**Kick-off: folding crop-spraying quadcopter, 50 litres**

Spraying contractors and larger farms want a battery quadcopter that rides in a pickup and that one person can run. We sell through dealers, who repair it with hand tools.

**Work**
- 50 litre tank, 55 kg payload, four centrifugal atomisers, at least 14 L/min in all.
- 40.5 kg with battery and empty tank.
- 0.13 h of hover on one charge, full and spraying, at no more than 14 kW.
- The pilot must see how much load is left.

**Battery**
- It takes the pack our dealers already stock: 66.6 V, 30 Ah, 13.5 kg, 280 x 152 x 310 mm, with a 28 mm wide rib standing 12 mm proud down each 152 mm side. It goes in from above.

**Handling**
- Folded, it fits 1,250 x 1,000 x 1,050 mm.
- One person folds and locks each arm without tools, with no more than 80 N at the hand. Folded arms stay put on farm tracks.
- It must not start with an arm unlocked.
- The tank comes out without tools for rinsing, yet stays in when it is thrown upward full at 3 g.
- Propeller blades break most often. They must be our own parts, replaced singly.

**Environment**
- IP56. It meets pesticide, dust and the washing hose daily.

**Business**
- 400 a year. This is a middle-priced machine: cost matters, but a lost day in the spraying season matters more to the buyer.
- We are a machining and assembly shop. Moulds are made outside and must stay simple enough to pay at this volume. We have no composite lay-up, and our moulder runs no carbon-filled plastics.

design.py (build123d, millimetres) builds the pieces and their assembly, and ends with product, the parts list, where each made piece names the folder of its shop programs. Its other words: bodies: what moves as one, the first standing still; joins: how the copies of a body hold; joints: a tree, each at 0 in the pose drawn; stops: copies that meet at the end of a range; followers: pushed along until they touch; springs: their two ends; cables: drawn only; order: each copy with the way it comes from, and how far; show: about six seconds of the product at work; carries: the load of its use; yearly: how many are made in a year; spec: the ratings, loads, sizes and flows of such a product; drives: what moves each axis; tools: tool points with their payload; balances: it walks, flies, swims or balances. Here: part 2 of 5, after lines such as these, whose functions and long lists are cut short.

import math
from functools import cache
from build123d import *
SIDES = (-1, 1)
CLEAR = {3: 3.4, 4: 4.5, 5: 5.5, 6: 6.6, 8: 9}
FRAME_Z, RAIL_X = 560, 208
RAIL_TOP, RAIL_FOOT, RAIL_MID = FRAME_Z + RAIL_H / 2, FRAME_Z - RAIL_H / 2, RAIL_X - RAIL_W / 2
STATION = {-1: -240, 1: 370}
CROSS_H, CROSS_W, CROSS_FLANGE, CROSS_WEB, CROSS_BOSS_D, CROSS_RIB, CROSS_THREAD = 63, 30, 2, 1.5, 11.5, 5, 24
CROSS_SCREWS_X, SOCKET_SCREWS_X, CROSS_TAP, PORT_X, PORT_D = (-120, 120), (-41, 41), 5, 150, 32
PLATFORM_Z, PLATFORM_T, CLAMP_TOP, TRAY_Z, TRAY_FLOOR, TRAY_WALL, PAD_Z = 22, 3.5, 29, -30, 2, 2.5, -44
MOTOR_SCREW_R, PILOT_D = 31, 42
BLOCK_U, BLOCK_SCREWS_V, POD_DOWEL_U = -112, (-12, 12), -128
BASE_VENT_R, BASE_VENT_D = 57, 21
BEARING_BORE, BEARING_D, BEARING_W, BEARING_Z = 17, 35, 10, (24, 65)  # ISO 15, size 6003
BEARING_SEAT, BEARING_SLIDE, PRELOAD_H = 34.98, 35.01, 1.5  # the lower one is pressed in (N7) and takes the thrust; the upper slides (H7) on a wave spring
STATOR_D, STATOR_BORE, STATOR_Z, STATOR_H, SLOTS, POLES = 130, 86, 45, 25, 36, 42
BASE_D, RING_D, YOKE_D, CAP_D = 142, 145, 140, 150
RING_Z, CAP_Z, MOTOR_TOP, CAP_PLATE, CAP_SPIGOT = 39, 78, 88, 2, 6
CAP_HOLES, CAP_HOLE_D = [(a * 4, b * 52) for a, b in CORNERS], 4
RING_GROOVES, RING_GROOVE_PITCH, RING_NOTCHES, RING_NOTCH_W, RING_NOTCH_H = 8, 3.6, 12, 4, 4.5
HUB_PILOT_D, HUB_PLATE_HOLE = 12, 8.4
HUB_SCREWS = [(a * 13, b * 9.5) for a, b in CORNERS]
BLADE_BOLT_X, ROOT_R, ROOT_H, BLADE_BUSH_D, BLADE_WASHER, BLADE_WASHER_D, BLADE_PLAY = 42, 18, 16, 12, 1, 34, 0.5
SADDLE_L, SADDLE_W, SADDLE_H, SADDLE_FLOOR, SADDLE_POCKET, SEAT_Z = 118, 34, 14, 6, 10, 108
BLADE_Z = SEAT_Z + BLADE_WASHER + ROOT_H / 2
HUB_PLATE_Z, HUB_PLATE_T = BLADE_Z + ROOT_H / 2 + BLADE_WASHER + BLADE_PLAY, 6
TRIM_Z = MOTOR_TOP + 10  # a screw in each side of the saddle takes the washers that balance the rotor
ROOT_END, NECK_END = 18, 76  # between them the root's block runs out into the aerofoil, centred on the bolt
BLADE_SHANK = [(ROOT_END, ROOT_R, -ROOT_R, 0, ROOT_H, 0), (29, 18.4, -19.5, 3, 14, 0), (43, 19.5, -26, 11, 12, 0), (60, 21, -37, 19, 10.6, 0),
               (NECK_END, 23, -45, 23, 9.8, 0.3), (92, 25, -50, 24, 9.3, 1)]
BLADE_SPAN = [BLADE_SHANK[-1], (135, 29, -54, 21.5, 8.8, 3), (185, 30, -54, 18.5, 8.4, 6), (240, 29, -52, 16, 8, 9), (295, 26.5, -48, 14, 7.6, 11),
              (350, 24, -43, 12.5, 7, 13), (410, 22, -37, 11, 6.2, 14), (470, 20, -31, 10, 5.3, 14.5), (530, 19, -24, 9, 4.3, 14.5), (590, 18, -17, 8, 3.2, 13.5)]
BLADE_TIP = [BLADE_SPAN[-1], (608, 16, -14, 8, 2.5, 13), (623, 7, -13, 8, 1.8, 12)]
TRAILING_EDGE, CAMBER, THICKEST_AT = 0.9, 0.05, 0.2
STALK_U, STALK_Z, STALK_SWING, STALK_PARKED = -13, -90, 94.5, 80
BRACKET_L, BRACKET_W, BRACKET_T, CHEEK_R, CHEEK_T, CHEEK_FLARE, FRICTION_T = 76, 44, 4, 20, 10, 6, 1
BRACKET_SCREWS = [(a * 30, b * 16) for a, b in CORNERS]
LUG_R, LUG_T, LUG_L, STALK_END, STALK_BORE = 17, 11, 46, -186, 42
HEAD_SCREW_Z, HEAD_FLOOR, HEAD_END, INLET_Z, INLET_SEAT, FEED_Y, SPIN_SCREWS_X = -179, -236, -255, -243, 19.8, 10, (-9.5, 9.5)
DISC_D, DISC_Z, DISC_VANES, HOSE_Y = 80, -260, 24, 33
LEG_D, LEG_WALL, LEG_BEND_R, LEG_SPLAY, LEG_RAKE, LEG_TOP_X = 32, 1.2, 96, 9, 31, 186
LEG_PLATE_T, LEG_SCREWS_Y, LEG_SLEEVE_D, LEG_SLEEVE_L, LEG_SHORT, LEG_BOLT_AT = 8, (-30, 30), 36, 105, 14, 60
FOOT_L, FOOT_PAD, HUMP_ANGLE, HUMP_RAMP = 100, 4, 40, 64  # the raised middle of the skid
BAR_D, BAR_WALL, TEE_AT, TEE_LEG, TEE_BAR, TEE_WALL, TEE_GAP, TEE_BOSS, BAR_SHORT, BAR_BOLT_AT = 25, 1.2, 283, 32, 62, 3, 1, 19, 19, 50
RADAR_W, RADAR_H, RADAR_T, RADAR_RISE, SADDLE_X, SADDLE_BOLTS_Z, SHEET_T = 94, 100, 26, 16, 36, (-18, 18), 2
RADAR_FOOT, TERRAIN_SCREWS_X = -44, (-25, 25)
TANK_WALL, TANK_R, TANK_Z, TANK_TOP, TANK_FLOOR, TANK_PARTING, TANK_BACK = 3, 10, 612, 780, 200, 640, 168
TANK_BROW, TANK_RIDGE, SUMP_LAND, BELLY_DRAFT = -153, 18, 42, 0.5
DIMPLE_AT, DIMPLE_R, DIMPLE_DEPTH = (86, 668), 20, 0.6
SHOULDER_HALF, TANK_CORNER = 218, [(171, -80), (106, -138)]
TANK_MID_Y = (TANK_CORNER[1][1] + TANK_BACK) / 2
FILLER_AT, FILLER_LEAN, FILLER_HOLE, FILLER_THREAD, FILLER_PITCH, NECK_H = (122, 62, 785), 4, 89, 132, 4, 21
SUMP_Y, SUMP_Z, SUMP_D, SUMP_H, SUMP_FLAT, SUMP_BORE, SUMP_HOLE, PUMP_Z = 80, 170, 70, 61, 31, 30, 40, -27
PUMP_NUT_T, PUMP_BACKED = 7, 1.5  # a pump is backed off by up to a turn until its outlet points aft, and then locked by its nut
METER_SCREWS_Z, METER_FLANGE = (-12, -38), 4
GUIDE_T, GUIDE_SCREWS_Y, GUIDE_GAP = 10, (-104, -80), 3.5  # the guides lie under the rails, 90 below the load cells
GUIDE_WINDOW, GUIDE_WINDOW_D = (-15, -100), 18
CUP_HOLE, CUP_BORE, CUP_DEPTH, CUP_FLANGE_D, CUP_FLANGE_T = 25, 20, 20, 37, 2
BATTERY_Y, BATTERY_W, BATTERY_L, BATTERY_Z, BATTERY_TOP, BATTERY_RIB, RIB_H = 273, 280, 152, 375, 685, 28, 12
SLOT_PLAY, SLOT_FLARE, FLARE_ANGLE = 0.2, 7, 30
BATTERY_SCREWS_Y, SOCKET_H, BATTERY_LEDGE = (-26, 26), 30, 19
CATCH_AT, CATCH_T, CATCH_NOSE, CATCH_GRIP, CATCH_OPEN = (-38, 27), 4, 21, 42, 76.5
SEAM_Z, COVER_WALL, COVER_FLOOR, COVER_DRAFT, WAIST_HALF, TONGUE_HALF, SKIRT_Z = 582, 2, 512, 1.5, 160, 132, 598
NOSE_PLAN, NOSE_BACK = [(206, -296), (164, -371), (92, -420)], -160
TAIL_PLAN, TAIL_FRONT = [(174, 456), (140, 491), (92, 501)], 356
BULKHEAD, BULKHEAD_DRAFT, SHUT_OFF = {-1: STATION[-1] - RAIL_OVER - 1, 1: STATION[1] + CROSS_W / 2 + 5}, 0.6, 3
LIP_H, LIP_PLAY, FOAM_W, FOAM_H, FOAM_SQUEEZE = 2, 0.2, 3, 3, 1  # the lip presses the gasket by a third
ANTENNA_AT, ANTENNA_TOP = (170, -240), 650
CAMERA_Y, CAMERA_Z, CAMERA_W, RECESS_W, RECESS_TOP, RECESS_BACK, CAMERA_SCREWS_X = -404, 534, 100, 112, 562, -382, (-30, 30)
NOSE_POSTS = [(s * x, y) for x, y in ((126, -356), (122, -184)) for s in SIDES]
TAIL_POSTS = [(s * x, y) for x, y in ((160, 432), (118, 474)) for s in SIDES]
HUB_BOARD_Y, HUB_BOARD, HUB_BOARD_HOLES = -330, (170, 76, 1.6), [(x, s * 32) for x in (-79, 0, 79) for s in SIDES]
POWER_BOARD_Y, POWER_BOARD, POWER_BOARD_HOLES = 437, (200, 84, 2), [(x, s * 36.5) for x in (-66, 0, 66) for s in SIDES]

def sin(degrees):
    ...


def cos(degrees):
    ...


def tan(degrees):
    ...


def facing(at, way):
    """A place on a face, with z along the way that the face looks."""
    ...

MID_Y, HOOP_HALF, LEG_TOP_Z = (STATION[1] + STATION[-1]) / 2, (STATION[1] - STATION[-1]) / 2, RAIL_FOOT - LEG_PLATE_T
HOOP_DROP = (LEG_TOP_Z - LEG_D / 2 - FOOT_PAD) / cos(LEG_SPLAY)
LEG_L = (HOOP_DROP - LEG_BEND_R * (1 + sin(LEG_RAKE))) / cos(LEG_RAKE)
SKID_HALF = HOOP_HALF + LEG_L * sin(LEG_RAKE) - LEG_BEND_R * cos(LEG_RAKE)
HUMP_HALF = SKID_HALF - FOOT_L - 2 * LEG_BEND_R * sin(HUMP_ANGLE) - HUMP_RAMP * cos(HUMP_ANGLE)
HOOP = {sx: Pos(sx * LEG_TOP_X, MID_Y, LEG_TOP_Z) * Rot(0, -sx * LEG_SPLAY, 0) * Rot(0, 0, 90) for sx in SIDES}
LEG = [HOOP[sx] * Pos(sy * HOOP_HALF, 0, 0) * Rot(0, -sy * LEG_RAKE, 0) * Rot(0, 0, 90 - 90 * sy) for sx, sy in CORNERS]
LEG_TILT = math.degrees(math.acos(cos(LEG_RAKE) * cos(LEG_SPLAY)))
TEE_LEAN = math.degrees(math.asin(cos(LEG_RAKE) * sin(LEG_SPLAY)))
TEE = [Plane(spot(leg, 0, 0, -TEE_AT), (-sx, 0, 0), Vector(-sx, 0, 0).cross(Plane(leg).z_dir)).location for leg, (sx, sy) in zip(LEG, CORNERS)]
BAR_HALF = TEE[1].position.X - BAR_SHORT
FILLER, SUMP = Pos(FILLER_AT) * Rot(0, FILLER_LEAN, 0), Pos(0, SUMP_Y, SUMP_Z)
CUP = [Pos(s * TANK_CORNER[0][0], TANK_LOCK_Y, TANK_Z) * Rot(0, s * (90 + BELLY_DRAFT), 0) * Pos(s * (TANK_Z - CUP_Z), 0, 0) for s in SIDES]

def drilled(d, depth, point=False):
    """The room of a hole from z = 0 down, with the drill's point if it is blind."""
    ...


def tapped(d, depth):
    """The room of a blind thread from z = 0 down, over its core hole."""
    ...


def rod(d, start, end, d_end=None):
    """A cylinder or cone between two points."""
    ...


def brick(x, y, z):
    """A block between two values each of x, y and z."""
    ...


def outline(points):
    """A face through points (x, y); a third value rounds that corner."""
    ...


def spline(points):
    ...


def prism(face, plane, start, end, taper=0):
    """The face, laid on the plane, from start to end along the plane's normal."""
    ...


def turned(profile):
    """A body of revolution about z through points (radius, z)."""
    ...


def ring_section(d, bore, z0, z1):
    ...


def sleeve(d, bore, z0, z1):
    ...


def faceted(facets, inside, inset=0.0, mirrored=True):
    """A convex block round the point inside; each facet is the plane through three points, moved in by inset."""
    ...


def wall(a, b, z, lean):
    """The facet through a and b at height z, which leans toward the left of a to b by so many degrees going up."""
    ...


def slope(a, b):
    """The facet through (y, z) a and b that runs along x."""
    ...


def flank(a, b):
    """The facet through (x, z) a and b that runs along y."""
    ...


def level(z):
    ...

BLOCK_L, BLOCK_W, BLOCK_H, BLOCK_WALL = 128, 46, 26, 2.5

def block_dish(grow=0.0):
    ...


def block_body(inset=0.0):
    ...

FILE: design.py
def make_stowage_block():
    with BuildPart() as block:
        add(block_body())
        add(block_body(BLOCK_WALL) - block_dish(BLOCK_WALL - 0.4), mode=Mode.SUBTRACT)
        add(block_dish(), mode=Mode.SUBTRACT)
        with Locations([(0, v, BLOCK_WALL) for v in BLOCK_SCREWS_V]):
            add(drilled(CLEAR[4], BLOCK_WALL), mode=Mode.SUBTRACT)
    return block.part


BASE_RIM, BASE_FLOOR, SPOKE_Z, SPOKE_W, BASE_VENTS = 37, 24, 33, 10, 12


def base_profile():
    hub, seat, drum, top = PILOT_D / 2, BEARING_SEAT / 2, STATOR_BORE / 2, BEARING_Z[1] + BEARING_W
    low, slide, spring = BEARING_Z[0] + BEARING_W, BEARING_SLIDE / 2, BEARING_Z[1] - PRELOAD_H
    return [(seat + 0.5, 19), (hub - 0.5, 19), (hub, 19.5), (hub, PLATFORM_Z), (BASE_D / 2 - 1, PLATFORM_Z), (BASE_D / 2, PLATFORM_Z + 1), (BASE_D / 2, BASE_RIM),
            (drum + 1, BASE_RIM),
            (drum + 1, STATOR_Z), (drum, STATOR_Z), (drum, STATOR_Z + STATOR_H - 0.5), (drum - 0.5, STATOR_Z + STATOR_H), (hub, STATOR_Z + STATOR_H), (hub, top),
            (slide + 0.5, top), (slide, top - 0.5),
            (slide, spring), (seat - 1.7, spring), (seat - 1.7, low), (seat, low), (seat, 19.5)]


def make_motor_base():
    drum = STATOR_BORE / 2
    with BuildPart() as base:
        add(turned(base_profile()))
        add([sleeve(BASE_D - 3.6, 2 * drum + 2, BASE_FLOOR, BASE_RIM), sleeve(2 * drum - 4, PILOT_D, SPOKE_Z, 80)], mode=Mode.SUBTRACT)
        # windows between four spokes, and vents under the windings
        with BuildSketch(Plane.XY.offset(PLATFORM_Z)) as windows:
            Circle(drum - 2)
            Circle(PILOT_D / 2 + 0.5, mode=Mode.SUBTRACT)
            with PolarLocations(0, 2, 45, 180):
                Rectangle(2 * drum, SPOKE_W, mode=Mode.SUBTRACT)
            fillet(windows.vertices().filter_by(lambda v: min(abs(v.X), abs(v.Y)) > 1), 6.2)
            with PolarLocations(BASE_VENT_R, BASE_VENTS):
                Circle(BASE_VENT_D / 2)
        extrude(amount=SPOKE_Z - PLATFORM_Z, mode=Mode.SUBTRACT)
        with Locations((0, 0, SPOKE_Z)), PolarLocations(MOTOR_SCREW_R, 4, 45):
            add(drilled(5, SPOKE_Z - PLATFORM_Z), mode=Mode.SUBTRACT)
    return base.part


def ring_profile():
    r, bore = RING_D / 2, YOKE_D / 2
    grooves = [RING_Z + 3 + k * RING_GROOVE_PITCH for k in range(RING_GROOVES)]
    ribs = [p for z in grooves for p in ((r, z), (r - 0.9, z), (r - 0.9, z + 2), (r, z + 2))]
    return [(bore, RING_Z), (r - 0.5, RING_Z), (r, RING_Z + 0.5), *ribs, (r, CAP_Z), (bore + 0.5, CAP_Z), (bore, CAP_Z - 0.5)]


def make_bell_ring():
    with BuildPart() as ring:
        add(turned(ring_profile()))
        with Locations((0, 0, CAP_Z)), PolarLocations(RING_D / 2, RING_NOTCHES):
            Box(10, RING_NOTCH_W, 2 * RING_NOTCH_H, mode=Mode.SUBTRACT)
    return ring.part


def cap_profile():
    r, spigot, under, end = CAP_D / 2, (YOKE_D - 0.06) / 2, MOTOR_TOP - CAP_PLATE, CAP_Z - CAP_SPIGOT
    return [(6, MOTOR_TOP), (r - 2, MOTOR_TOP), (r, MOTOR_TOP - 2), (r, CAP_Z), (spigot, CAP_Z), (spigot, end + 0.5), (spigot - 0.5, end), (spigot - 2, end),
            (spigot - 2, CAP_Z + 2), (r - 2.5, CAP_Z + 2), (r - 2.5, under), (6.5, under), (6, under + 0.5)]


def make_bell_cap():
    with BuildPart() as cap:
        add(turned(cap_profile()))
        with Locations([(x, y, MOTOR_TOP) for x, y in HUB_SCREWS]):
            add(drilled(CLEAR[5], CAP_PLATE), mode=Mode.SUBTRACT)
        with Locations([(x, y, MOTOR_TOP) for x, y in CAP_HOLES]):
            add(drilled(CAP_HOLE_D, CAP_PLATE), mode=Mode.SUBTRACT)
        # the cooling air leaves through the spigot and the ring's notches
        with Locations((0, 0, CAP_Z)), PolarLocations(YOKE_D / 2, RING_NOTCHES):
            Box(10, RING_NOTCH_W + 2, CAP_SPIGOT, align=(Align.CENTER, Align.CENTER, Align.MAX), mode=Mode.SUBTRACT)
    return cap.part


SHAFT_END, SHAFT_FLANGE, SHAFT_THREAD, SHAFT_BORE, SHAFT_BORE_L = BEARING_Z[0] + 0.5, 6, 13, 9, 48


def shaft_profile():
    r, under, shoulder = BEARING_BORE / 2, MOTOR_TOP - CAP_PLATE, BEARING_Z[1] + BEARING_W
    return [(0, SHAFT_END), (r - 0.5, SHAFT_END), (r, SHAFT_END + 0.5), (r, shoulder), (11, shoulder), (11, under - SHAFT_FLANGE), (20, under - SHAFT_FLANGE),
            (20, under),
            (5.98, under), (5.98, MOTOR_TOP + 3.5), (5.48, MOTOR_TOP + 4), (0, MOTOR_TOP + 4)]


def make_rotor_shaft():
    with BuildPart() as shaft:
        add(turned(shaft_profile()))
        with Locations(facing((0, 0, SHAFT_END), (0, 0, -1))):
            add(tapped(6, SHAFT_THREAD), mode=Mode.SUBTRACT)
        with Locations((0, 0, MOTOR_TOP + 4)):
            add(drilled(SHAFT_BORE, SHAFT_BORE_L, point=True), mode=Mode.SUBTRACT)
        with Locations([(x, y, MOTOR_TOP - CAP_PLATE) for x, y in HUB_SCREWS]):
            add(drilled(5, SHAFT_FLANGE), mode=Mode.SUBTRACT)
    return shaft.part


SPACER_PROFILE = ring_section(21, BEARING_BORE + 0.2, BEARING_Z[0] + BEARING_W, BEARING_Z[1])
WASHER_PROFILE = ring_section(22, CLEAR[6], BEARING_Z[0] - 3, BEARING_Z[0])


def make_bearing_spacer():
    with BuildPart() as spacer:
        add(turned(SPACER_PROFILE))
    return spacer.part


def make_shaft_washer():
    with BuildPart() as washer:
        add(turned(WASHER_PROFILE))
    return washer.part


# Propeller

# The bolt clamps saddle and plate hard on a bush, which carries the blade's pull; a wave spring in the plate gives the blade its friction.
# The play takes the stack's scatter of 0.3 and the nylon's swelling of 0.1; over it the spring presses with 110 to 200 N
BUSH_SINK, BUSH_RISE, BUSH_SEAT_D, BLADE_SPRING_D, BLADE_SPRING_RECESS = 4, 2.5, BLADE_BUSH_D + 0.05, 18, 0.7
BUSH_PROFILE = ring_section(BLADE_BUSH_D, 8.2, SEAT_Z - BUSH_SINK - BLADE_Z, HUB_PLATE_Z + BUSH_RISE - BLADE_Z)


def make_hub_saddle():
    with BuildPart() as saddle:
        with BuildSketch(Plane.XY.offset(MOTOR_TOP)):
            SlotOverall(SADDLE_L, SADDLE_W)
        extrude(amount=SADDLE_H)
        with BuildSketch(Plane.XY.offset(MOTOR_TOP + SADDLE_H)):
            with PolarLocations(BLADE_BOLT_X, 2):
                Circle(SADDLE_W / 2 - 0.4)
        extrude(amount=SEAT_Z - MOTOR_TOP - SADDLE_H)
        with BuildSketch(Plane.XY.offset(MOTOR_TOP + SADDLE_FLOOR)):
            RectangleRounded(48, SADDLE_W - 4.4, 4.2)
        extrude(amount=SADDLE_H, mode=Mode.SUBTRACT)
        with Locations((0, 0, MOTOR_TOP + SADDLE_FLOOR)):
            add(drilled(HUB_PILOT_D, SADDLE_FLOOR), mode=Mode.SUBTRACT)
            with Locations(HUB_SCREWS):
                add(drilled(CLEAR[5], SADDLE_FLOOR), mode=Mode.SUBTRACT)
        with Locations((0, 0, SEAT_Z)), PolarLocations(BLADE_BOLT_X, 2):
            add([drilled(8, SEAT_Z - MOTOR_TOP), drilled(BUSH_SEAT_D, BUSH_SINK)], mode=Mode.SUBTRACT)
        with Locations((0, 0, MOTOR_TOP)), PolarLocations(BLADE_BOLT_X, 2):
            add(sleeve(SADDLE_W - 5, 16, 0, SADDLE_POCKET), mode=Mode.SUBTRACT)
        add(rod(3, (0, -SADDLE_W, TRIM_Z), (0, SADDLE_W, TRIM_Z)), mode=Mode.SUBTRACT)
    return saddle.part


def make_hub_plate():
    stop = 2 * (BLADE_BOLT_X - ROOT_R - 0.5)
    with BuildPart() as plate:
        with BuildSketch():
            SlotOverall(SADDLE_L - 2, SADDLE_W - 2)
        extrude(amount=HUB_PLATE_T)
        # the block between the roots stops the folded blades
        with BuildSketch():
            Rectangle(stop, SADDLE_W - 2)
            RectangleRounded(stop - 6, SADDLE_W - 7, 4.2, mode=Mode.SUBTRACT)
        extrude(amount=-BLADE_WASHER - ROOT_H / 2 + 1)
        with BuildSketch(Plane.XY.offset(HUB_PLATE_T)):
            SlotOverall(SADDLE_L - 10, SADDLE_W - 10)
        extrude(amount=-1, mode=Mode.SUBTRACT)
        with Locations((0, 0, HUB_PLATE_T)), PolarLocations(BLADE_BOLT_X, 2):
            add(drilled(HUB_PLATE_HOLE, HUB_PLATE_T), mode=Mode.SUBTRACT)
        with Locations((0, 0, BUSH_RISE)), PolarLocations(BLADE_BOLT_X, 2):
            add(drilled(BUSH_SEAT_D, BUSH_RISE), mode=Mode.SUBTRACT)
        with Locations((0, 0, BLADE_SPRING_RECESS)), PolarLocations(BLADE_BOLT_X, 2):
            add(drilled(BLADE_SPRING_D + 0.5, BLADE_SPRING_RECESS), mode=Mode.SUBTRACT)
    return plate.part


def make_blade_bush():
    with BuildPart() as bush:
        add(turned(BUSH_PROFILE))
    return bush.part


def half_thickness(row, share):
    """Of the aerofoil at a share of its chord; the neck grows fuller toward the root."""
    thick, full = row[4], (max(NECK_END - row[0], 0) / (NECK_END - ROOT_END))**1.5
    form = 0.5 * math.sqrt(share / THICKEST_AT) * ((1 - share) / (1 - THICKEST_AT))**2
    block = thick / 2 * min(1, share / 0.06)**0.25
    return (1 - full) * (form * (thick - 0.3) + share * TRAILING_EDGE / 2) + full * block


def blade_point(hand, row, share, up=0.0):
    """A point of a section at a share of its chord, so far above its camber line."""
    x, lead, trail, pitch, _, rise = row
    y, arch = lead + (trail - lead) * share, CAMBER * min(pitch / 20, 1) * (lead - trail) * 4 * share * (1 - share)
    return Vector(x, hand * y, rise + y * tan(pitch) + arch + up)


def aerofoil(hand, row):
    """A cambered section with a blunt trailing edge."""
    shares = [1, 0.8, 0.6, 0.42, 0.27, 0.15, 0.06, 0.015, 0]
    upper, lower = ([blade_point(hand, row, s, up * half_thickness(row, s)) for s in shares] for up in (1, -1))
    return Wire([spline(upper + lower[-2::-1]), Edge.make_line(lower[0], upper[0])])


ROOT_FLAT, ROOT_DRAFT, BLADE_BORE = 17.6, 1.5, BLADE_BUSH_D + 0.2


def neck_section(hand, row):
    """An aerofoil in six edges, like the end of the root: back, two at the nose, belly, and two with draft at the tail."""
    if row[0] == ROOT_END:
        y, z = hand * (ROOT_R - ROOT_H / 2 * tan(ROOT_DRAFT)), ROOT_H / 2
        return Wire.make_polygon([(ROOT_END, *p) for p in ((-y, z), (y, z), (hand * ROOT_R, 0), (y, -z), (-y, -z), (-hand * ROOT_R, 0))])
    skin = aerofoil(hand, row).edges().sort_by(SortBy.LENGTH)[-1]
    cuts = [skin @ 0, *[blade_point(hand, row, s, up * half_thickness(row, s)) for s, up in ((0.06, 1), (0, 0), (0.06, -1))], skin @ 1]
    ridge = blade_point(hand, row, 1) - (0, hand * (half_thickness(row, 1) - TRAILING_EDGE / 2) * tan(3 * ROOT_DRAFT), 0)
    return Wire([*[skin.trim(a, b) for a, b in zip(cuts, cuts[1:])], Edge.make_line(skin @ 1, ridge), Edge.make_line(ridge, skin @ 0)])


@cache
def blade_body(hand):
    """The blade with its core. The eye is solid: the pull of 5.6 kN at top speed puts 54 MPa on its bore, and a loaded hover 29."""
    with BuildPart() as blade:
        with BuildSketch():
            Circle(ROOT_R)
            Rectangle(ROOT_END + 1, 2 * ROOT_R, align=(Align.MIN, Align.CENTER))
            split(bisect_by=Plane.YZ.offset(-ROOT_FLAT))  # for the gate
        extrude(amount=ROOT_H / 2, both=True, taper=ROOT_DRAFT)
        split(bisect_by=Plane.YZ.offset(ROOT_END), keep=Keep.BOTTOM)
        add(Solid.make_loft([neck_section(hand, row) for row in BLADE_SHANK]))
        add([Solid.make_loft([aerofoil(hand, row) for row in rows]) for rows in (BLADE_SPAN, BLADE_TIP)])
        Cylinder(BLADE_BORE / 2, ROOT_H, mode=Mode.SUBTRACT)
    return blade.part


# So thick a blade would freeze with voids in one shot, so it is moulded over a core of the same nylon, which runs from round the bush and thins out
# to its end. In the tool the core hangs on the pin of the bore, a second pin holds it sideways, and both halves shut on its pips
CORE_T, CORE_SKIN, CORE_EDGE, CORE_EYE_R, CORE_PIP_D, CORE_PIN_D = 4.5, 2.4, 1, 14, 3, 2
CORE_ROWS, CORE_PIP_ROWS = (BLADE_SHANK, BLADE_SPAN[:8]), (BLADE_SHANK[3], *BLADE_SPAN[1:7])


def core_half(row, share):
    return min(CORE_T / 2, half_thickness(row, share) - min(CORE_SKIN, 0.38 * row[4]))


def core_shares(row, count):
    """Even steps over that part of the chord which has room for the core."""
    chord, edge = row[1] - row[2], ROOT_R - CORE_EYE_R
    room = [k / 180 for k in range(180) if core_half(row, k / 180) >= CORE_EDGE / 2 and edge - 0.01 < k / 180 * chord < chord - edge + 0.01]
    return [room[0] + (room[-1] - room[0]) * i / (count - 1) for i in range(count)]


def core_section(hand, row):
    upper, lower = ([blade_point(hand, row, s, up * core_half(row, s)) for s in core_shares(row, 6)] for up in (1, -1))
    return Wire([spline(upper), Edge.make_line(upper[-1], lower[-1]), spline(lower[::-1]), Edge.make_line(lower[0], upper[0])])


@cache
def core_strip(hand):
    with BuildPart() as strip:
        with BuildSketch():
            Circle(CORE_EYE_R)
            Rectangle(ROOT_END, 2 * CORE_EYE_R, align=(Align.MIN, Align.CENTER))
        extrude(amount=CORE_T / 2, both=True)
        add([Solid.make_loft([core_section(hand, row) for row in rows]) for rows in CORE_ROWS])
    return strip.part


def core_pips(hand):
    """Two a station, which end flush with both faces of the blade."""
    middles = [blade_point(hand, row, s) for row in CORE_PIP_ROWS for s in core_shares(row, 5)[1::2]]
    return [rod(CORE_PIP_D, p - (0, 0, ROOT_H), p + (0, 0, ROOT_H)) for p in middles]


def core_pin(hand):
    """The room of the tool's second pin, from below to the middle of the core."""
    at = blade_point(hand, CORE_PIP_ROWS[-2], core_shares(CORE_PIP_ROWS[-2], 3)[1])
    return Pos(at) * drilled(CORE_PIN_D, ROOT_H)


def make_blade_core(hand):
    with BuildPart() as core:
        add(core_pips(hand))
        add(blade_body(hand), mode=Mode.INTERSECT)
        add(core_strip(hand))
        Cylinder(BLADE_BORE / 2, ROOT_H, mode=Mode.SUBTRACT)
        add(core_pin(hand), mode=Mode.SUBTRACT)
    return core.part


def make_blade(hand):
    with BuildPart() as blade:
        add(blade_body(hand))
        add([*core_pips(hand), core_pin(hand)], mode=Mode.SUBTRACT)
        add(core_strip(hand), mode=Mode.SUBTRACT)
    return blade.part


def make_anticlockwise_core():
    return make_blade_core(1)


def make_clockwise_core():
    return make_blade_core(-1)


def make_anticlockwise_blade():
    return make_blade(1)


def make_clockwise_blade():
    return make_blade(-1)


# Atomiser

BRACKET_TOP = PAD_Z - STALK_Z
BACKWARD = Plane((0, 0, 0), (1, 0, 0), (0, 1, 0))

def bracket_blank():
    under, half = BRACKET_TOP - BRACKET_T, BRACKET_L / 2
    corner = CHEEK_R / sin(CHEEK_FLARE)
    flank_top = (under + 1 + corner) * tan(CHEEK_FLARE)
    with BuildPart() as bracket:
        with BuildSketch() as flange:
            add(outline([(-half, -BRACKET_TOP - 0.4), (half, -BRACKET_TOP - 0.4), (half, 7 - under), (half - 3, 7 - under), (half - 3, -under), (3 - half, -under),
                         (3 - half, 7 - under), (-half, 7 - under)]))
        for s in SIDES:
            add(prism(flange.sketch, BACKWARD, 0, s * BRACKET_W / 2, taper=0.6))
        cheek = outline([(0, corner, CHEEK_R), (flank_top, -under - 1), (-flank_top, -under - 1)])
        # the cheek's rim and rib deepen toward the flange
        depth = outline([(0, -CHEEK_R - 1), (CHEEK_T, -CHEEK_R - 1), (CHEEK_T, 7), (BRACKET_W / 2, under - 4), (BRACKET_W / 2, under + 2), (0, under + 2)])
        add(prism(cheek, BACKWARD, 0, BRACKET_W / 2, taper=1) & prism(depth, Plane.YZ, -half, half))
        with BuildSketch() as recess:
            add(outline([(0, corner - 4 / sin(CHEEK_FLARE), CHEEK_R - 4), (flank_top - 4.1, 0.3 - under), (4.1 - flank_top, 0.3 - under)]))
            Circle(6, mode=Mode.SUBTRACT)
            Rectangle(3.4, 2 * under, align=(Align.CENTER, Align.MAX), mode=Mode.SUBTRACT)
        add(prism(recess.sketch, BACKWARD, 3.2, BRACKET_W / 2, taper=-0.6), mode=Mode.SUBTRACT)
        add(rod(CLEAR[5], (0, 0, 0), (0, CHEEK_T, 0), CLEAR[5] + 0.2), mode=Mode.SUBTRACT)
    return bracket.part


def make_stalk_bracket():
    with BuildPart() as bracket:
        add(bracket_blank())
        split(bisect_by=Plane.XY.offset(BRACKET_TOP), keep=Keep.BOTTOM)
        with Locations([(x, y, BRACKET_TOP) for x, y in BRACKET_SCREWS]):
            add(drilled(CLEAR[3], BRACKET_T), mode=Mode.SUBTRACT)
    return bracket.part


def stalk_room():
    return turned([(0, -24.6), (11.6, -25.6), (14, -126), (STALK_BORE / 2 - 0.3, -159), (STALK_BORE / 2, STALK_END), (0, STALK_END)])


LEAD_PORT_Z, LEAD_PORT_D, LUG_FLANK = -34, 7, 10


def lug_outline(r, length):
    """A round eye whose flanks run in toward the stalk."""
    x, y = r * cos(LUG_FLANK), r * sin(LUG_FLANK)
    root = x - (length - y) * tan(LUG_FLANK)
    with BuildSketch() as eye:
        Circle(r)
        add(outline([(-x, y), (x, y), (root, length), (-root, length)]))
    return eye.sketch


def stalk_blank():
    with BuildPart() as stalk:
        add(turned([(0, -21.8), (14, -23), (16.5, -126, 120), (23.3, -157, 50), (23.8, STALK_END), (0, STALK_END)]))
        add(prism(lug_outline(LUG_R, LUG_L), BACKWARD, 0, -LUG_T, taper=1.5))
        with BuildSketch() as recess:
            add(lug_outline(LUG_R - 4.2, 21.4))
            Circle(6, mode=Mode.SUBTRACT)
            Rectangle(4.4, LUG_L, align=(Align.CENTER, Align.MIN), mode=Mode.SUBTRACT)
        add(prism(recess.sketch, BACKWARD, -3.2, -LUG_T, taper=-1), mode=Mode.SUBTRACT)
        # two ribs hold the hose
        for s in SIDES:
            rib = prism(outline([(s * 5.4, 44), (s * 8.2, 44), (s * 8.2, 160), (s * 5.4, 160)]), BACKWARD, 6, 36, taper=1)
            add(rib & prism(outline([(0, -42), (21, -48), (32, -154), (22, -162), (0, -162)]), Plane.YZ, -20, 20))
        add(stalk_room(), mode=Mode.SUBTRACT)
        add([rod(CLEAR[5], (0, 0, 0), (0, -LUG_T, 0), CLEAR[5] + 0.2), rod(LEAD_PORT_D, (0, 0, LEAD_PORT_Z), (0, 20, LEAD_PORT_Z))], mode=Mode.SUBTRACT)
    return stalk.part


def make_stalk():
    with BuildPart() as stalk:
        add(stalk_blank())
        add(rod(CLEAR[3], (-30, 0, HEAD_SCREW_Z), (30, 0, HEAD_SCREW_Z)), mode=Mode.SUBTRACT)
    return stalk.part


SPIN_MOTOR_D, SPIN_MOTOR_L, SPIN_SHAFT_D, SEAL_D, HEAD_TOP, HEAD_LOWER_D, HEAD_BORE = 28, 45, 5, 10, STALK_END + 14, 42, 37
INLET_FACE_D, INLET_THREAD, FEED_D = 13, 9.5, 5
HEAD_RECESS_D, HEAD_RECESS = 42, (-189, -213)


def head_profile():
    spigot, low = STALK_BORE / 2 - 0.25, HEAD_LOWER_D / 2
    return [(HEAD_BORE / 2, HEAD_TOP), (spigot - 1, HEAD_TOP), (spigot, HEAD_TOP - 1), (spigot, STALK_END), (23, STALK_END), (23, -216), (low - 1.2, -216),
            (low - 1.2, -219), (low, -219),
            (low, HEAD_END + 4), (DISC_D / 2 - 1, HEAD_END + 4), (DISC_D / 2, HEAD_END + 3), (DISC_D / 2, HEAD_END), (DISC_D / 2 - 2, HEAD_END),
            (DISC_D / 2 - 2, HEAD_END + 2), (SEAL_D / 2, HEAD_END + 2), (SEAL_D / 2, HEAD_END + 6),
            (3, HEAD_END + 6), (3, HEAD_FLOOR), (HEAD_BORE / 2, HEAD_FLOOR)]


def make_atomiser_head():
    with BuildPart() as head:
        add(turned(head_profile()))
        add(rod(HEAD_RECESS_D, *[(0, 0, z) for z in HEAD_RECESS]), mode=Mode.SUBTRACT)
        # the liquid enters from the side, cools the motor's floor and falls near the middle of the disc
        add(rod(INLET_FACE_D, (0, INLET_SEAT, INLET_Z), (0, HEAD_LOWER_D, INLET_Z)), mode=Mode.SUBTRACT)
        with Locations(facing((0, INLET_SEAT, INLET_Z), (0, 1, 0))):
            add(tapped(8, INLET_THREAD), mode=Mode.SUBTRACT)
        add(rod(FEED_D, (0, FEED_Y, HEAD_END), (0, FEED_Y, INLET_Z)), mode=Mode.SUBTRACT)
        with Locations([facing((x, 0, HEAD_END), (0, 0, -1)) for x in SPIN_SCREWS_X]):
            add([drilled(CLEAR[3], HEAD_FLOOR - HEAD_END), drilled(6, 7)], mode=Mode.SUBTRACT)
        add(rod(3, (-30, 0, HEAD_SCREW_Z), (30, 0, HEAD_SCREW_Z)), mode=Mode.SUBTRACT)
    return head.part


DISC_T, DISC_HUB, SPIN_FLAT = 2, 5, 1.6


def make_atomiser_disc():
    r = DISC_D / 2 - 1
    with BuildPart() as disc:
        add(turned([(0, 0), (r, 0), (r - 0.3, DISC_T), (4.6, DISC_T), (4.5, DISC_HUB), (0, DISC_HUB)]))
        with BuildSketch(Plane.XY.offset(DISC_T)):
            with PolarLocations((r + 15) / 2, DISC_VANES):
                Rectangle(r - 17, 1.2)
        extrude(amount=1.8)
        with BuildSketch():
            Circle(2.05)
            with Locations((SPIN_FLAT + 0.05, 0)):
                Rectangle(2, 4, align=(Align.MIN, Align.CENTER), mode=Mode.SUBTRACT)
        extrude(amount=DISC_HUB, mode=Mode.SUBTRACT)
    return disc.part


# Landing gear


def make_leg_plate():
    x = RAIL_MID - LEG_TOP_X
    with BuildPart() as plate:
        add(prism(outline([(x + 10, -40, 8), (x + 14.5, -12, 20), (x + 14.5, 12, 20), (x + 10, 40, 8), (x - 10, 40, 8), (-24, 20, 20), (-24, -20, 20), (x - 10, -40, 8)]),
                  Plane.XY, -LEG_PLATE_T / 2, LEG_PLATE_T / 2))
        with Locations([(x, y, LEG_PLATE_T / 2) for y in LEG_SCREWS_Y]):
            add(drilled(6, LEG_PLATE_T), mode=Mode.SUBTRACT)
        Cylinder(12, LEG_PLATE_T, mode=Mode.SUBTRACT)
    return plate.part


def make_leg_sleeve():
    with BuildPart() as tube:
        add(sleeve(LEG_SLEEVE_D, LEG_D + 0.2, -LEG_SLEEVE_L, 20))
        split(bisect_by=Plane((0, 0, 0), z_dir=(sin(LEG_TILT), 0, cos(LEG_TILT))), keep=Keep.BOTTOM)
        add(rod(CLEAR[4], (-30, 0, -LEG_BOLT_AT), (30, 0, -LEG_BOLT_AT)), mode=Mode.SUBTRACT)
    return tube.part


# A sleeve is turned on its leg until its mitre lies level
SLEEVE = [Plane(leg.position, Vector(0, 0, 1) - Plane(leg).z_dir * cos(LEG_TILT), Plane(leg).z_dir).location for leg in LEG]


def hoop_holes():
    """The places of the cross holes in a hoop, with z along each."""
    home = HOOP[-1].inverse()
    return [home * place for k in (0, 2) for place in (SLEEVE[k] * Pos(0, 0, -LEG_BOLT_AT) * Rot(0, 90, 0), TEE[k])]


def hoop_drains():
    """A drain under each foot, beside its pad, with z out of the tube."""
    return [Pos(s * (SKID_HALF - FOOT_L / 2 - DRAIN_AT), 0, -HOOP_DROP) * Rot(180, 0, 0) for s in SIDES]


def hoop_steps():
    """Each straight, and the bend that follows it, from the top of the front leg."""
    foot = 90 + LEG_RAKE
    return [(LEG_L - LEG_SHORT, foot), (FOOT_L, HUMP_ANGLE), (HUMP_RAMP, -HUMP_ANGLE), (2 * HUMP_HALF, -HUMP_ANGLE), (HUMP_RAMP, HUMP_ANGLE), (FOOT_L, foot),
            (LEG_L - LEG_SHORT, 0)]


HOOP_START, HOOP_HEADING = Vector(-HOOP_HALF - LEG_SHORT * sin(LEG_RAKE), 0, -LEG_SHORT * cos(LEG_RAKE)), Vector(-sin(LEG_RAKE), 0, -cos(LEG_RAKE))


def make_hoop():
    with BuildPart() as hoop:
        with BuildLine() as path:
            at, heading = Vector(HOOP_START.X, HOOP_START.Z), Vector(HOOP_HEADING.X, HOOP_HEADING.Z)
            for straight, bend in hoop_steps():
                Line(at, at := at + heading * straight)
                if bend:
                    centre = at + heading.rotate(Axis.Z, math.copysign(90, bend)) * LEG_BEND_R
                    ThreePointArc(at, centre + (at - centre).rotate(Axis.Z, bend / 2), at := centre + (at - centre).rotate(Axis.Z, bend))
                    heading = heading.rotate(Axis.Z, bend)
        with BuildSketch(Plane(HOOP_START, z_dir=HOOP_HEADING)):
            Circle(LEG_D / 2)
            Circle(LEG_D / 2 - LEG_WALL, mode=Mode.SUBTRACT)
        sweep(path=Plane.XZ * path.wire())
        with Locations(hoop_holes()):
            Cylinder(HOOP_HOLE_D / 2, LEG_D + 4, mode=Mode.SUBTRACT)
        with Locations(hoop_drains()):
            Cylinder(HOOP_DRAIN_D / 2, LEG_D, align=(Align.CENTER, Align.CENTER, Align.MIN), mode=Mode.SUBTRACT)
    return hoop.part


HOOP_HOLE_D, PAD_L = 5, 50
HOOP_DRAIN_D, DRAIN_AT = 3, 35  # wash water and spray run out of the hoop


def make_foot_pad():
    with BuildPart() as pad:
        add(sleeve(LEG_D + 2 * FOOT_PAD, LEG_D, -PAD_L / 2, PAD_L / 2))
    return pad.part


def make_crossbar():
    with BuildPart() as bar:
        add(rod(BAR_D, (-BAR_HALF, 0, 0), (BAR_HALF, 0, 0)))
        add(rod(BAR_D - 2 * BAR_WALL, (-BAR_HALF, 0, 0), (BAR_HALF, 0, 0)), mode=Mode.SUBTRACT)
        with PolarLocations(BAR_HALF + BAR_SHORT - BAR_BOLT_AT, 2):
            Cylinder(CLEAR[4] / 2, BAR_D + 2, mode=Mode.SUBTRACT)
    return bar.part


TEE_UP = Vector(sin(TEE_LEAN), cos(TEE_LEAN), 0)


def tee_skin(side):
    leg_r, bar_r = LEG_D / 2 + TEE_WALL, BAR_D / 2 + TEE_WALL
    with BuildPart() as skin:
        with Locations(facing((0, 0, 0), TEE_UP)):
            add(turned([(0, -TEE_LEG), (leg_r, 1.5 - TEE_LEG), (leg_r, TEE_LEG - 1.5), (0, TEE_LEG)]))
        add(rod(2 * bar_r, (0, 0, 0), (TEE_BAR + 1, 0, 0)))
        split(bisect_by=Plane((TEE_BAR, 0, 0), z_dir=(1, 0, side * tan(2))), keep=Keep.BOTTOM)
        add(prism(outline([(12, -29), (22, -29), (48, -14), (48, 14), (29, 26), (18, 26)]), Plane.XY, 0, side * 3.5, taper=3))
        add([rod(11, (x, 0, 0), (x, 0, side * (TEE_BOSS + 0.5)), 10) for x in (0, BAR_BOLT_AT)])
        split(bisect_by=Plane.XY.offset(side * TEE_GAP / 2), keep=Keep.TOP if side > 0 else Keep.BOTTOM)
    return skin.part


def make_tee_half(side):
    with BuildPart() as half:
        add(tee_skin(side))
        add([rod(LEG_D, TEE_UP * -40, TEE_UP * 40), rod(BAR_D, (0, 0, 0), (TEE_BAR + 5, 0, 0))], mode=Mode.SUBTRACT)
        with Locations((0, 0), (BAR_BOLT_AT, 0)):
            Cylinder(CLEAR[4] / 2, 60, mode=Mode.SUBTRACT)
    return half.part


def make_left_tee_half():
    return make_tee_half(-1)


def make_right_tee_half():
    return make_tee_half(1)


SADDLE_T, SADDLE_DEPTH = 10, 15


def make_radar_saddle():
    with BuildPart() as saddle:
        with BuildSketch(Plane.YZ.offset(-SADDLE_T / 2)):
            add(outline([(0.5, -23), (SADDLE_DEPTH, -23, 1), (SADDLE_DEPTH, 23, 1), (0.5, 23)]))
            Circle(BAR_D / 2, mode=Mode.SUBTRACT)
        extrude(amount=SADDLE_T)
        add([rod(CLEAR[4], (0, 0, z), (0, SADDLE_DEPTH, z)) for z in SADDLE_BOLTS_Z], mode=Mode.SUBTRACT)
    return saddle.part


RADAR_BACK, RADAR_PLATE_W, RADAR_PLATE_TOP, RADAR_SHELF, SHEET_R = -SADDLE_DEPTH - SHEET_T, 88, 26, 34, 2


def bent(points, half):
    """A strip of sheet along a path of (y, z) on its middle plane, with the shop's bend radius."""
    with BuildPart() as strip:
        with BuildSketch():
            with BuildLine() as path:
                FilletPolyline(*points, radius=SHEET_R + SHEET_T / 2)
            trace(path.line, line_width=SHEET_T)
        extrude(amount=half, both=True)
    return strip.part


def make_radar_bracket():
    mid = RADAR_BACK + SHEET_T / 2
    with BuildPart() as bracket:
        add(Plane.YZ * bent([(mid, RADAR_PLATE_TOP), (mid, RADAR_FOOT + SHEET_T / 2), (mid + RADAR_SHELF, RADAR_FOOT + SHEET_T / 2)], RADAR_PLATE_W / 2))
        add([rod(CLEAR[4], (s * SADDLE_X, 0, z), (s * SADDLE_X, -30, z)) for s in SIDES for z in SADDLE_BOLTS_Z], mode=Mode.SUBTRACT)
        with Locations([(x, TERRAIN_Y, RADAR_FOOT + SHEET_T) for x in TERRAIN_SCREWS_X]):
            add(drilled(CLEAR[4], SHEET_T), mode=Mode.SUBTRACT)
    return bracket.part


TERRAIN_Y = 6


# Tank


def tank_blocks():
    """The facets of the tank's convex parts, each with a point inside it, and whether it is its own mirror image."""
    (x0, y0), (x1, y1) = TANK_CORNER
    back, brow = 2 * TANK_MID_Y, 735
    belly = [wall((x0, y0), (x0, back - y0), TANK_Z, -BELLY_DRAFT), wall((x1, y1), (x0, y0), TANK_Z, -BELLY_DRAFT),
             wall((x0, back - y0), (x1, back - y1), TANK_Z, -BELLY_DRAFT),
             wall((0, y1), (x1, y1), TANK_Z, -BELLY_DRAFT), level(TANK_PARTING), flank((x0 - 3, 243), (130, 208)), slope((y1 + 3, 222), (y1 + 14, TANK_FLOOR))]
    # the back is folded to a ridge and the floor is a funnel, so that both carry the liquid as shells
    belly += [wall((x1, TANK_BACK), (0, TANK_BACK + TANK_RIDGE), TANK_Z, -BELLY_DRAFT), level(SUMP_Z), flank((130, 208), (SUMP_LAND, SUMP_Z)),
              slope((y1 + 14, TANK_FLOOR), (SUMP_Y - SUMP_LAND, SUMP_Z)), slope((SUMP_Y + SUMP_LAND, SUMP_Z), (TANK_BACK, TANK_FLOOR))]
    wedge = [slope((-150, TANK_Z), (-148, 460)), slope((-148, 460), (y1 + 5, 335)), [(42, -148, 460), (43, -150, TANK_Z), (62, -130, 460)],
             level(TANK_PARTING - 4), level(330), slope((-100, 0), (-100, 1))]
    middle = [slope((-48, TANK_TOP), (TANK_BROW, 691)), level(754), level(TANK_Z + 2), flank((140, 0), (140, 1)), slope((TANK_BACK + TANK_RIDGE + 2, 660), (TANK_BACK, 754))]
    lobe = [slope((-47, TANK_TOP), (-152, 691)), level(TANK_TOP), level(TANK_Z), flank((42, 754), (60, TANK_TOP)), flank((42, 0), (42, 1)),
            flank((SHOULDER_HALF - 2, brow), (186, TANK_TOP)), [(SHOULDER_HALF - 4, -48, brow - 10), (186, -40, TANK_TOP), (150, -98, 730)]]
    for lean in SIDES:
        middle += [wall(a, b, TANK_PARTING, lean) for a, b in (((0, TANK_BROW), (1, TANK_BROW)), ((113, TANK_BROW), (136, -104)),
                                                               ((x1, TANK_BACK + 2), (0, TANK_BACK + TANK_RIDGE + 2)))]
        lobe += [wall(a, b, TANK_PARTING, lean) for a, b in (((0, -130), (1, -130)), ((126, -124), (SHOULDER_HALF, -50)), ((SHOULDER_HALF, 0), (SHOULDER_HALF, 1)),
                                                             ((SHOULDER_HALF, TANK_BACK - 32), (188, TANK_BACK + 4)), ((1, TANK_BACK + 4), (0, TANK_BACK + 4)))]
    left_lobe = [[(-x, y, z) for x, y, z in facet] for facet in lobe]
    return [(belly, (0, 0, 400), True), (wedge, (0, -120, 500), True), (middle, (0, 0, 680), True), (lobe, (120, 50, 680), False), (left_lobe, (-120, 50, 680), False)]


# The creases are rounded, as the powder lies thin on a sharp edge of the mould. A point on each, and its way into the wall:
# over the wedge, under the brow, and round the shoulder and beside the channel; then round the filler
CREASE_R = 3
TANK_CREASES = [((-54, -140, 614), (1, 0.4, 1)), ((-81, -138, 614), (0, 1, 1)), ((42, 46, 754), (1, 0, -1))]
FILLER_CREASE = (98, 5, 780), (0, 0.6, -1)


@cache
def tank_body(inset=0.0):
    """The closed tank, or with an inset the room inside it."""
    r = TANK_R - inset
    crease = lambda shape, point, inward: shape.edges().sort_by_distance(Vector(point) + Vector(inward) * inset)[0]
    with BuildPart() as body:
        for facets, inside, mirrored in tank_blocks():
            with BuildPart(mode=Mode.PRIVATE) as block:
                add(faceted(facets, inside, TANK_R, mirrored))
                offset(amount=r, kind=Kind.ARC)
            add(block.part)
        for where in TANK_CREASES:
            fillet(crease(body, *where), CREASE_R + inset)
        with Locations((DIMPLE_AT[0], TANK_BROW + (DIMPLE_AT[1] - TANK_PARTING) * tan(1) + DIMPLE_DEPTH - DIMPLE_R, DIMPLE_AT[1])):
            Sphere(DIMPLE_R + inset, mode=Mode.SUBTRACT)
        split(bisect_by=Plane.YZ)
        mirror(about=Plane.YZ)
        add(FILLER * turned([(0, -inset), (62 - inset, -inset, 7 - inset), (66 - inset, -30), (0, -30)]))
        fillet(crease(body, *FILLER_CREASE), CREASE_R + inset)
    return body.part


def make_tank():
    with BuildPart() as tank:
        add(tank_body())
        add(tank_body(TANK_WALL), mode=Mode.SUBTRACT)
        add([FILLER * drilled(FILLER_HOLE, 8), SUMP * Pos(0, 0, 8) * drilled(SUMP_HOLE, 8)], mode=Mode.SUBTRACT)
        with Locations(CUP):
            add(drilled(CUP_HOLE, 8), mode=Mode.SUBTRACT)
    return tank.part


def cup_profile():
    """Its flange lies on the tank's wall at z = 0; the closed end stands in the tank."""
    spigot, bore, flange, top = CUP_HOLE / 2 - 0.1, CUP_BORE / 2, CUP_FLANGE_D / 2, CUP_FLANGE_T
    floor = top - CUP_DEPTH
    end = floor - TANK_WALL
    return [(0, end), (spigot - 1, end), (spigot, end + 1), (spigot, 0), (flange, 0), (flange, top - 1), (flange - 1, top), (bore + 0.5, top), (bore, top - 0.5),
            (bore, floor), (0, floor)]


def make_lock_cup():
    with BuildPart() as cup:
        add(turned(cup_profile()))
    return cup.part


NECK_SEAT, NECK_BORE, NECK_LIP, NECK_COLLAR = 4, 81, 2, 6


def neck_profile():
    """The cap stops on a lip inside the gasket, after three full turns."""
    spigot, thread, root = FILLER_HOLE / 2 - 0.1, FILLER_THREAD / 2, FILLER_THREAD / 2 - 2.5
    return [(NECK_BORE / 2, -5), (spigot - 1, -5), (spigot, -4), (spigot, 0), (63, 0), (63, NECK_COLLAR), (thread - 0.8, NECK_COLLAR),
            (thread, NECK_COLLAR + 0.8), (thread, NECK_H - 1.8), (root, NECK_H), (60, NECK_H), (60, NECK_H + NECK_LIP), (58, NECK_H + NECK_LIP),
            (58, NECK_SEAT), (NECK_BORE / 2, NECK_SEAT)]


def make_filler_neck():
    with BuildPart() as neck:
        add(turned(neck_profile()))
    return neck.part


GASKET_T, SPONGE_T, CAP_RIM, CAP_LUGS, CAP_VENT_D, CAP_T, CAP_RELIEF = 2, 3, 6.5, 6, 8, 4.2, 4
CAP_ROOF = NECK_H + NECK_LIP


def filler_cap_skin():
    top = CAP_ROOF + 3
    with BuildPart() as skin:
        add(turned([(0, CAP_RIM), (69.3, CAP_RIM), (69, top, 2), (52, top), (50, CAP_ROOF + CAP_T), (0, CAP_ROOF + CAP_T)]))
        with Locations((0, 0, top)), PolarLocations(60, CAP_LUGS, 15):
            add(prism(outline([(-7, -2), (6.5, -2), (6.5, 2), (-7, 2)]), Plane.XY, 0, 2, taper=15))
    return skin.part


def make_filler_cap():
    with BuildPart() as cap:
        add(filler_cap_skin())
        add(rod(FILLER_THREAD, (0, 0, CAP_RIM), (0, 0, CAP_ROOF)), mode=Mode.SUBTRACT)
        add(rod(FILLER_THREAD + 0.4, (0, 0, CAP_ROOF - CAP_RELIEF), (0, 0, CAP_ROOF)), mode=Mode.SUBTRACT)  # the thread runs out in the gasket's seat
        add(rod(CAP_VENT_D, (0, 0, CAP_ROOF), (0, 0, CAP_ROOF + 6)), mode=Mode.SUBTRACT)  # vent
    return cap.part


PUMP_THREAD, GAUGE_THREAD = 24, 12
# A pump's stub has a plain neck between two threads. Its O-ring lies there, squeezed by a fifth in a seat of the sump, wherever the pump is locked
PUMP_NECK_D, PUMP_NECK, PUMP_CORD, PUMP_SEAT_D, PUMP_SEAT = 22, (PUMP_NUT_T, PUMP_NUT_T + 5), 2.5, 26, 3.4
DRAIN_THREAD, DRAIN_L, DRAIN_THREAD_L, DRAIN_BORE_L, DRAIN_BOSS_D, DRAIN_BOSS_L = 36, 12, 15.5, 18.5, 50, 12


def sump_profile():
    r, spigot, bore, boss = SUMP_D / 2, SUMP_HOLE / 2 - 0.1, SUMP_BORE / 2, DRAIN_BOSS_D / 2
    return [(bore, -0.4), (bore - 2, -0.4), (bore - 2, 3), (spigot - 1, 3), (spigot, 2), (spigot, 0), (r, 0), (r, DRAIN_BOSS_L - SUMP_H),
            (boss, DRAIN_BOSS_L - SUMP_H), (boss, 1 - SUMP_H), (boss - 1, -SUMP_H), (DRAIN_THREAD / 2, -SUMP_H),
            (DRAIN_THREAD / 2, DRAIN_BORE_L - SUMP_H), (bore, DRAIN_BORE_L - SUMP_H)]


def make_sump():
    with BuildPart() as sump:
        add(turned(sump_profile()))
        with PolarLocations(0, 4):
            add(brick((SUMP_FLAT, SUMP_D), (-SUMP_D / 2, SUMP_D / 2), (-SUMP_H, -6)), mode=Mode.SUBTRACT)
        add([rod(PUMP_THREAD, (-SUMP_D, 0, PUMP_Z), (SUMP_D, 0, PUMP_Z)), rod(GAUGE_THREAD, (0, 0, PUMP_Z), (0, -SUMP_D, PUMP_Z))], mode=Mode.SUBTRACT)
        with Locations([facing((s * SUMP_FLAT, 0, PUMP_Z), (s, 0, 0)) for s in SIDES]):
            add(drilled(PUMP_SEAT_D, PUMP_SEAT), mode=Mode.SUBTRACT)
        with Locations([facing((0, SUMP_FLAT, z), (0, 1, 0)) for z in METER_SCREWS_Z]):
            add(tapped(4, 10), mode=Mode.SUBTRACT)
    return sump.part


DRAIN_SEAL, DRAIN_GAP = 1.7, 1.5


def drain_profile():
    r = DRAIN_THREAD / 2
    return [(0, -12), (23, -12), (24, -11), (24, 0), (r - 1.5, 0), (r - 1.5, 4), (r, 4), (r, DRAIN_L + 0.7), (r - 1, DRAIN_L + DRAIN_SEAL), (12, DRAIN_L + DRAIN_SEAL),
            (12, -6), (0, -6)]


def make_drain_cap():
    with BuildPart() as cap:
        add(turned(drain_profile()))
        with PolarLocations(26, 6):
            add(drilled(10.4, 12), mode=Mode.SUBTRACT)
    return cap.part


def make_tank_guide():
    (x0, y0), (x1, y1) = TANK_CORNER
    gap = GUIDE_GAP - (TANK_Z - RAIL_FOOT) * tan(BELLY_DRAFT)
    rake = math.degrees(math.atan2(y0 - y1, x0 - x1))
    x, y, back, front = x0 - RAIL_MID + gap, y0 - gap * tan(45 - rake / 2), GUIDE_SCREWS_Y[1] + 14, GUIDE_SCREWS_Y[0] - 12
    with BuildPart() as guide:
        add(prism(outline([(10, front, 3), (10, back, 3), (x, back, 2), (x, y, 8), (x - 26, y - 26 * tan(rake), 2), (x - 16, front, 3)]), Plane.XY, -GUIDE_T / 2,
                  GUIDE_T / 2))
        with Locations([(0, y) for y in GUIDE_SCREWS_Y]):
            Cylinder(CLEAR[4] / 2, GUIDE_T, mode=Mode.SUBTRACT)
        with Locations(GUIDE_WINDOW):
            Cylinder(GUIDE_WINDOW_D / 2, GUIDE_T, mode=Mode.SUBTRACT)
    return guide.part


GUIDE_FACE = BATTERY_W / 2 + 1 - RAIL_MID


def guide_slot():
    """The slot for the battery's rib, drawn on past the guide's face."""
    back, half = GUIDE_FACE + RIB_H - 0.5, BATTERY_RIB / 2 + SLOT_PLAY
    return outline([(GUIDE_FACE - 12, -half, 3.2), (back, -half, 3.2), (back, half, 3.2), (GUIDE_FACE - 12, half, 3.2)])


def make_battery_guide():
    with BuildPart() as guide:
        add(prism(outline([(10, -36, 4), (10, 36, 4), (GUIDE_FACE, 36, 3), (GUIDE_FACE, -36, 3)]), Plane.XY, 0, GUIDE_T))
        add([prism(guide_slot(), Plane.XY, 0, GUIDE_T), prism(guide_slot(), Plane.XY, GUIDE_T - SLOT_FLARE, GUIDE_T, taper=-FLARE_ANGLE)], mode=Mode.SUBTRACT)
        with BuildSketch(), Locations((-10, 0)):
            RectangleRounded(26, 36, 5)
        extrude(amount=GUIDE_T, mode=Mode.SUBTRACT)
        with Locations([(0, y, GUIDE_T) for y in BATTERY_SCREWS_Y] + [(*CATCH_AT, GUIDE_T)]):
            add(drilled(CLEAR[4], GUIDE_T), mode=Mode.SUBTRACT)
    return guide.part


def make_battery_catch():
    """A turn catch: its nose swings into a slot of the battery and stops on the ledge; open, its grip stops on a screw's head."""
    edge = BATTERY_LEDGE - CATCH_AT[1]
    with BuildPart() as catch:
        add(prism(outline([(-CATCH_NOSE, edge, 2), (-9, edge), (-4, -7), (6, -7, 7), (6, CATCH_GRIP, 3), (-6, CATCH_GRIP, 3), (-6, 7, 4), (-CATCH_NOSE, 4, 4)]), Plane.XY,
                  0, CATCH_T))
        with Locations((0, 0, CATCH_T)):
            add(drilled(CLEAR[4], CATCH_T), mode=Mode.SUBTRACT)
    return catch.part


# Covers. end is -1 for the nose and 1 for the tail


def cover_plan(end):
    return NOSE_PLAN if end < 0 else TAIL_PLAN


def cover_walls(end, lean, inner=None, half=None):
    """The upright facets of a bay, or of a cover that reaches on to inner, leaning in by lean going up."""
    plan = cover_plan(end)
    inner, half = inner or BULKHEAD[end], half or plan[0][0]
    points = [(0, inner), (half, inner)], [(half, inner), (half, plan[0][1])], *zip(plan, [*plan[1:], (0, plan[-1][1])])
    return [wall(a, b, SEAM_Z, end * lean) for a, b in points]


def camera_recess(grow=0.0):
    half, top = RECESS_W / 2 + grow, RECESS_TOP + grow
    return faceted(
        [flank((half + 1.5, COVER_FLOOR), (half, top - 8)), flank((half, top - 8), (half - 8, top)), level(top), level(COVER_FLOOR - 5), slope((-440, 0), (-440, 1)),
         slope((RECESS_BACK + grow, top), (RECESS_BACK + grow + 1.5, COVER_FLOOR))], (0, -420, 540))


@cache
def lower_bay(end, inset=0.0):
    (half, _), b, c = cover_plan(end)
    chin = [[(*c, 556), (0, c[1], 556), (0, c[1] - end * 22, COVER_FLOOR)], [(*c, 556), (*b, 551), (b[0] - 10, b[1] - end * 16, COVER_FLOOR + 4)],
            flank((half, 526 if end < 0 else 540), (WAIST_HALF - 10, COVER_FLOOR))]
    with BuildPart() as bay:
        add(faceted([cover_walls(end, -BULKHEAD_DRAFT)[0], *cover_walls(end, -COVER_DRAFT)[1:], *chin, level(SEAM_Z + 2 * inset), level(COVER_FLOOR)],
                    (0, BULKHEAD[end] + end * 20, 560), inset))
        if end < 0:
            add(camera_recess(inset), mode=Mode.SUBTRACT)
    return bay.part


def tongue(end, inset=0.0):
    """The tray under the cross member, drawn up to the seam; with an inset, the room in it, which ends at the bulkhead."""
    far = cover_walls(end, BULKHEAD_DRAFT, BULKHEAD[end] + end * inset)[0] if inset else slope((BULKHEAD[end] + end * 3, 0), (BULKHEAD[end] + end * 3, 1))
    return faceted([*cover_walls(end, -SHUT_OFF, NOSE_BACK if end < 0 else TAIL_FRONT, TONGUE_HALF)[:2], far, level(SEAM_Z + 2 * inset), level(COVER_FLOOR)],
                   (0, STATION[end], 560), inset)


def over_frame(end, half, *edge):
    """A cut across a cover, between the two (y, z) points of an edge and the frame's side."""
    far = STATION[end] - end * 100
    return prism(outline([*edge, (far, edge[1][1]), (far, edge[0][1])]), Plane.YZ, -half, half)


@cache
def upper_body(end, inset=0.0):
    """The upper cover as a solid: a deck, a step and a ridge. The nose reaches on as a hood over the flight controller, with two bosses over the antennas."""
    inner = cover_walls(end, COVER_DRAFT, NOSE_BACK) if end < 0 else cover_walls(end, SHUT_OFF)
    walls = [inner[0], *cover_walls(end, COVER_DRAFT)[1:], level(SEAM_Z - 2 * inset)]
    if end < 0:
        tiers = [[level(606), slope((-296, 606), (-371, 596))],
                 [level(620), slope((-290, 620), (-393, 609)), [(160, -290, 620), (129, -393, 609), (170, -298, 606)], flank((160, 620), (169, 606))],
                 [slope((-165, 645), (-415, 618)), [(116, -165, 645), (91, -415, 618), (135, -165, 620)]]]
    else:
        tiers = [[level(600), slope((450, 600), (501, 594))], [level(620), slope((420, 620), (501, 596)), flank((48, 620), (70, 600))]]
    with BuildPart() as body:
        for tier in tiers:
            add(faceted(walls + tier, (0, STATION[end] + end * 60, SEAM_Z + 5), inset))
        if end < 0:
            with Locations([(s * ANTENNA_AT[0], ANTENNA_AT[1]) for s in SIDES]):
                add(turned([(0, 595), (20.5 - inset, 595), (17.5 - inset, ANTENNA_TOP - inset, 3.5 - inset), (0, ANTENNA_TOP - inset)]))
    return body.part


POST_FLOOR, UNDER_CROSS = SEAM_Z - 3, FRAME_Z - CROSS_H / 2
REBATE_H = LIP_H + FOAM_H - FOAM_SQUEEZE


def posts(end):
    return NOSE_POSTS if end < 0 else TAIL_POSTS

def frame_screws(end):
    return [(x, STATION[end]) for x in CROSS_SCREWS_X + SOCKET_SCREWS_X]


def board_screws(end):
    y, holes = (HUB_BOARD_Y, HUB_BOARD_HOLES) if end < 0 else (POWER_BOARD_Y, POWER_BOARD_HOLES)
    return [(a, y + b) for a, b in holes]


def cover_slab(end, lean, inset, top):
    """The bay's plan, moved in by inset, from the seam up to top."""
    return faceted([*cover_walls(end, lean), level(top + inset), level(SEAM_Z - inset)], (0, STATION[end] + end * 60, SEAM_Z + 1), inset)


def seam_ring(end, outer, inner, height):
    """A ring round the bay between two insets, which stands on the seam."""
    with BuildPart() as ring:
        add(cover_slab(end, 3, outer, SEAM_Z + height))
        add(cover_slab(end, -COVER_DRAFT, inner, SEAM_Z + 9), mode=Mode.SUBTRACT)
    return ring.part


@cache
def lower_skin(end):
    """The lower cover's outside, with the wells that its screws go up in."""
    with BuildPart() as skin:
        add([lower_bay(end), tongue(end)])
        add([rod(9.4, (*p, COVER_FLOOR - 1), (*p, POST_FLOOR), 7.6) for p in posts(end)], mode=Mode.SUBTRACT)
        add([rod(10, (*p, COVER_FLOOR - 1), (*p, UNDER_CROSS - 3), 9) for p in frame_screws(end)], mode=Mode.SUBTRACT)
    return skin.part
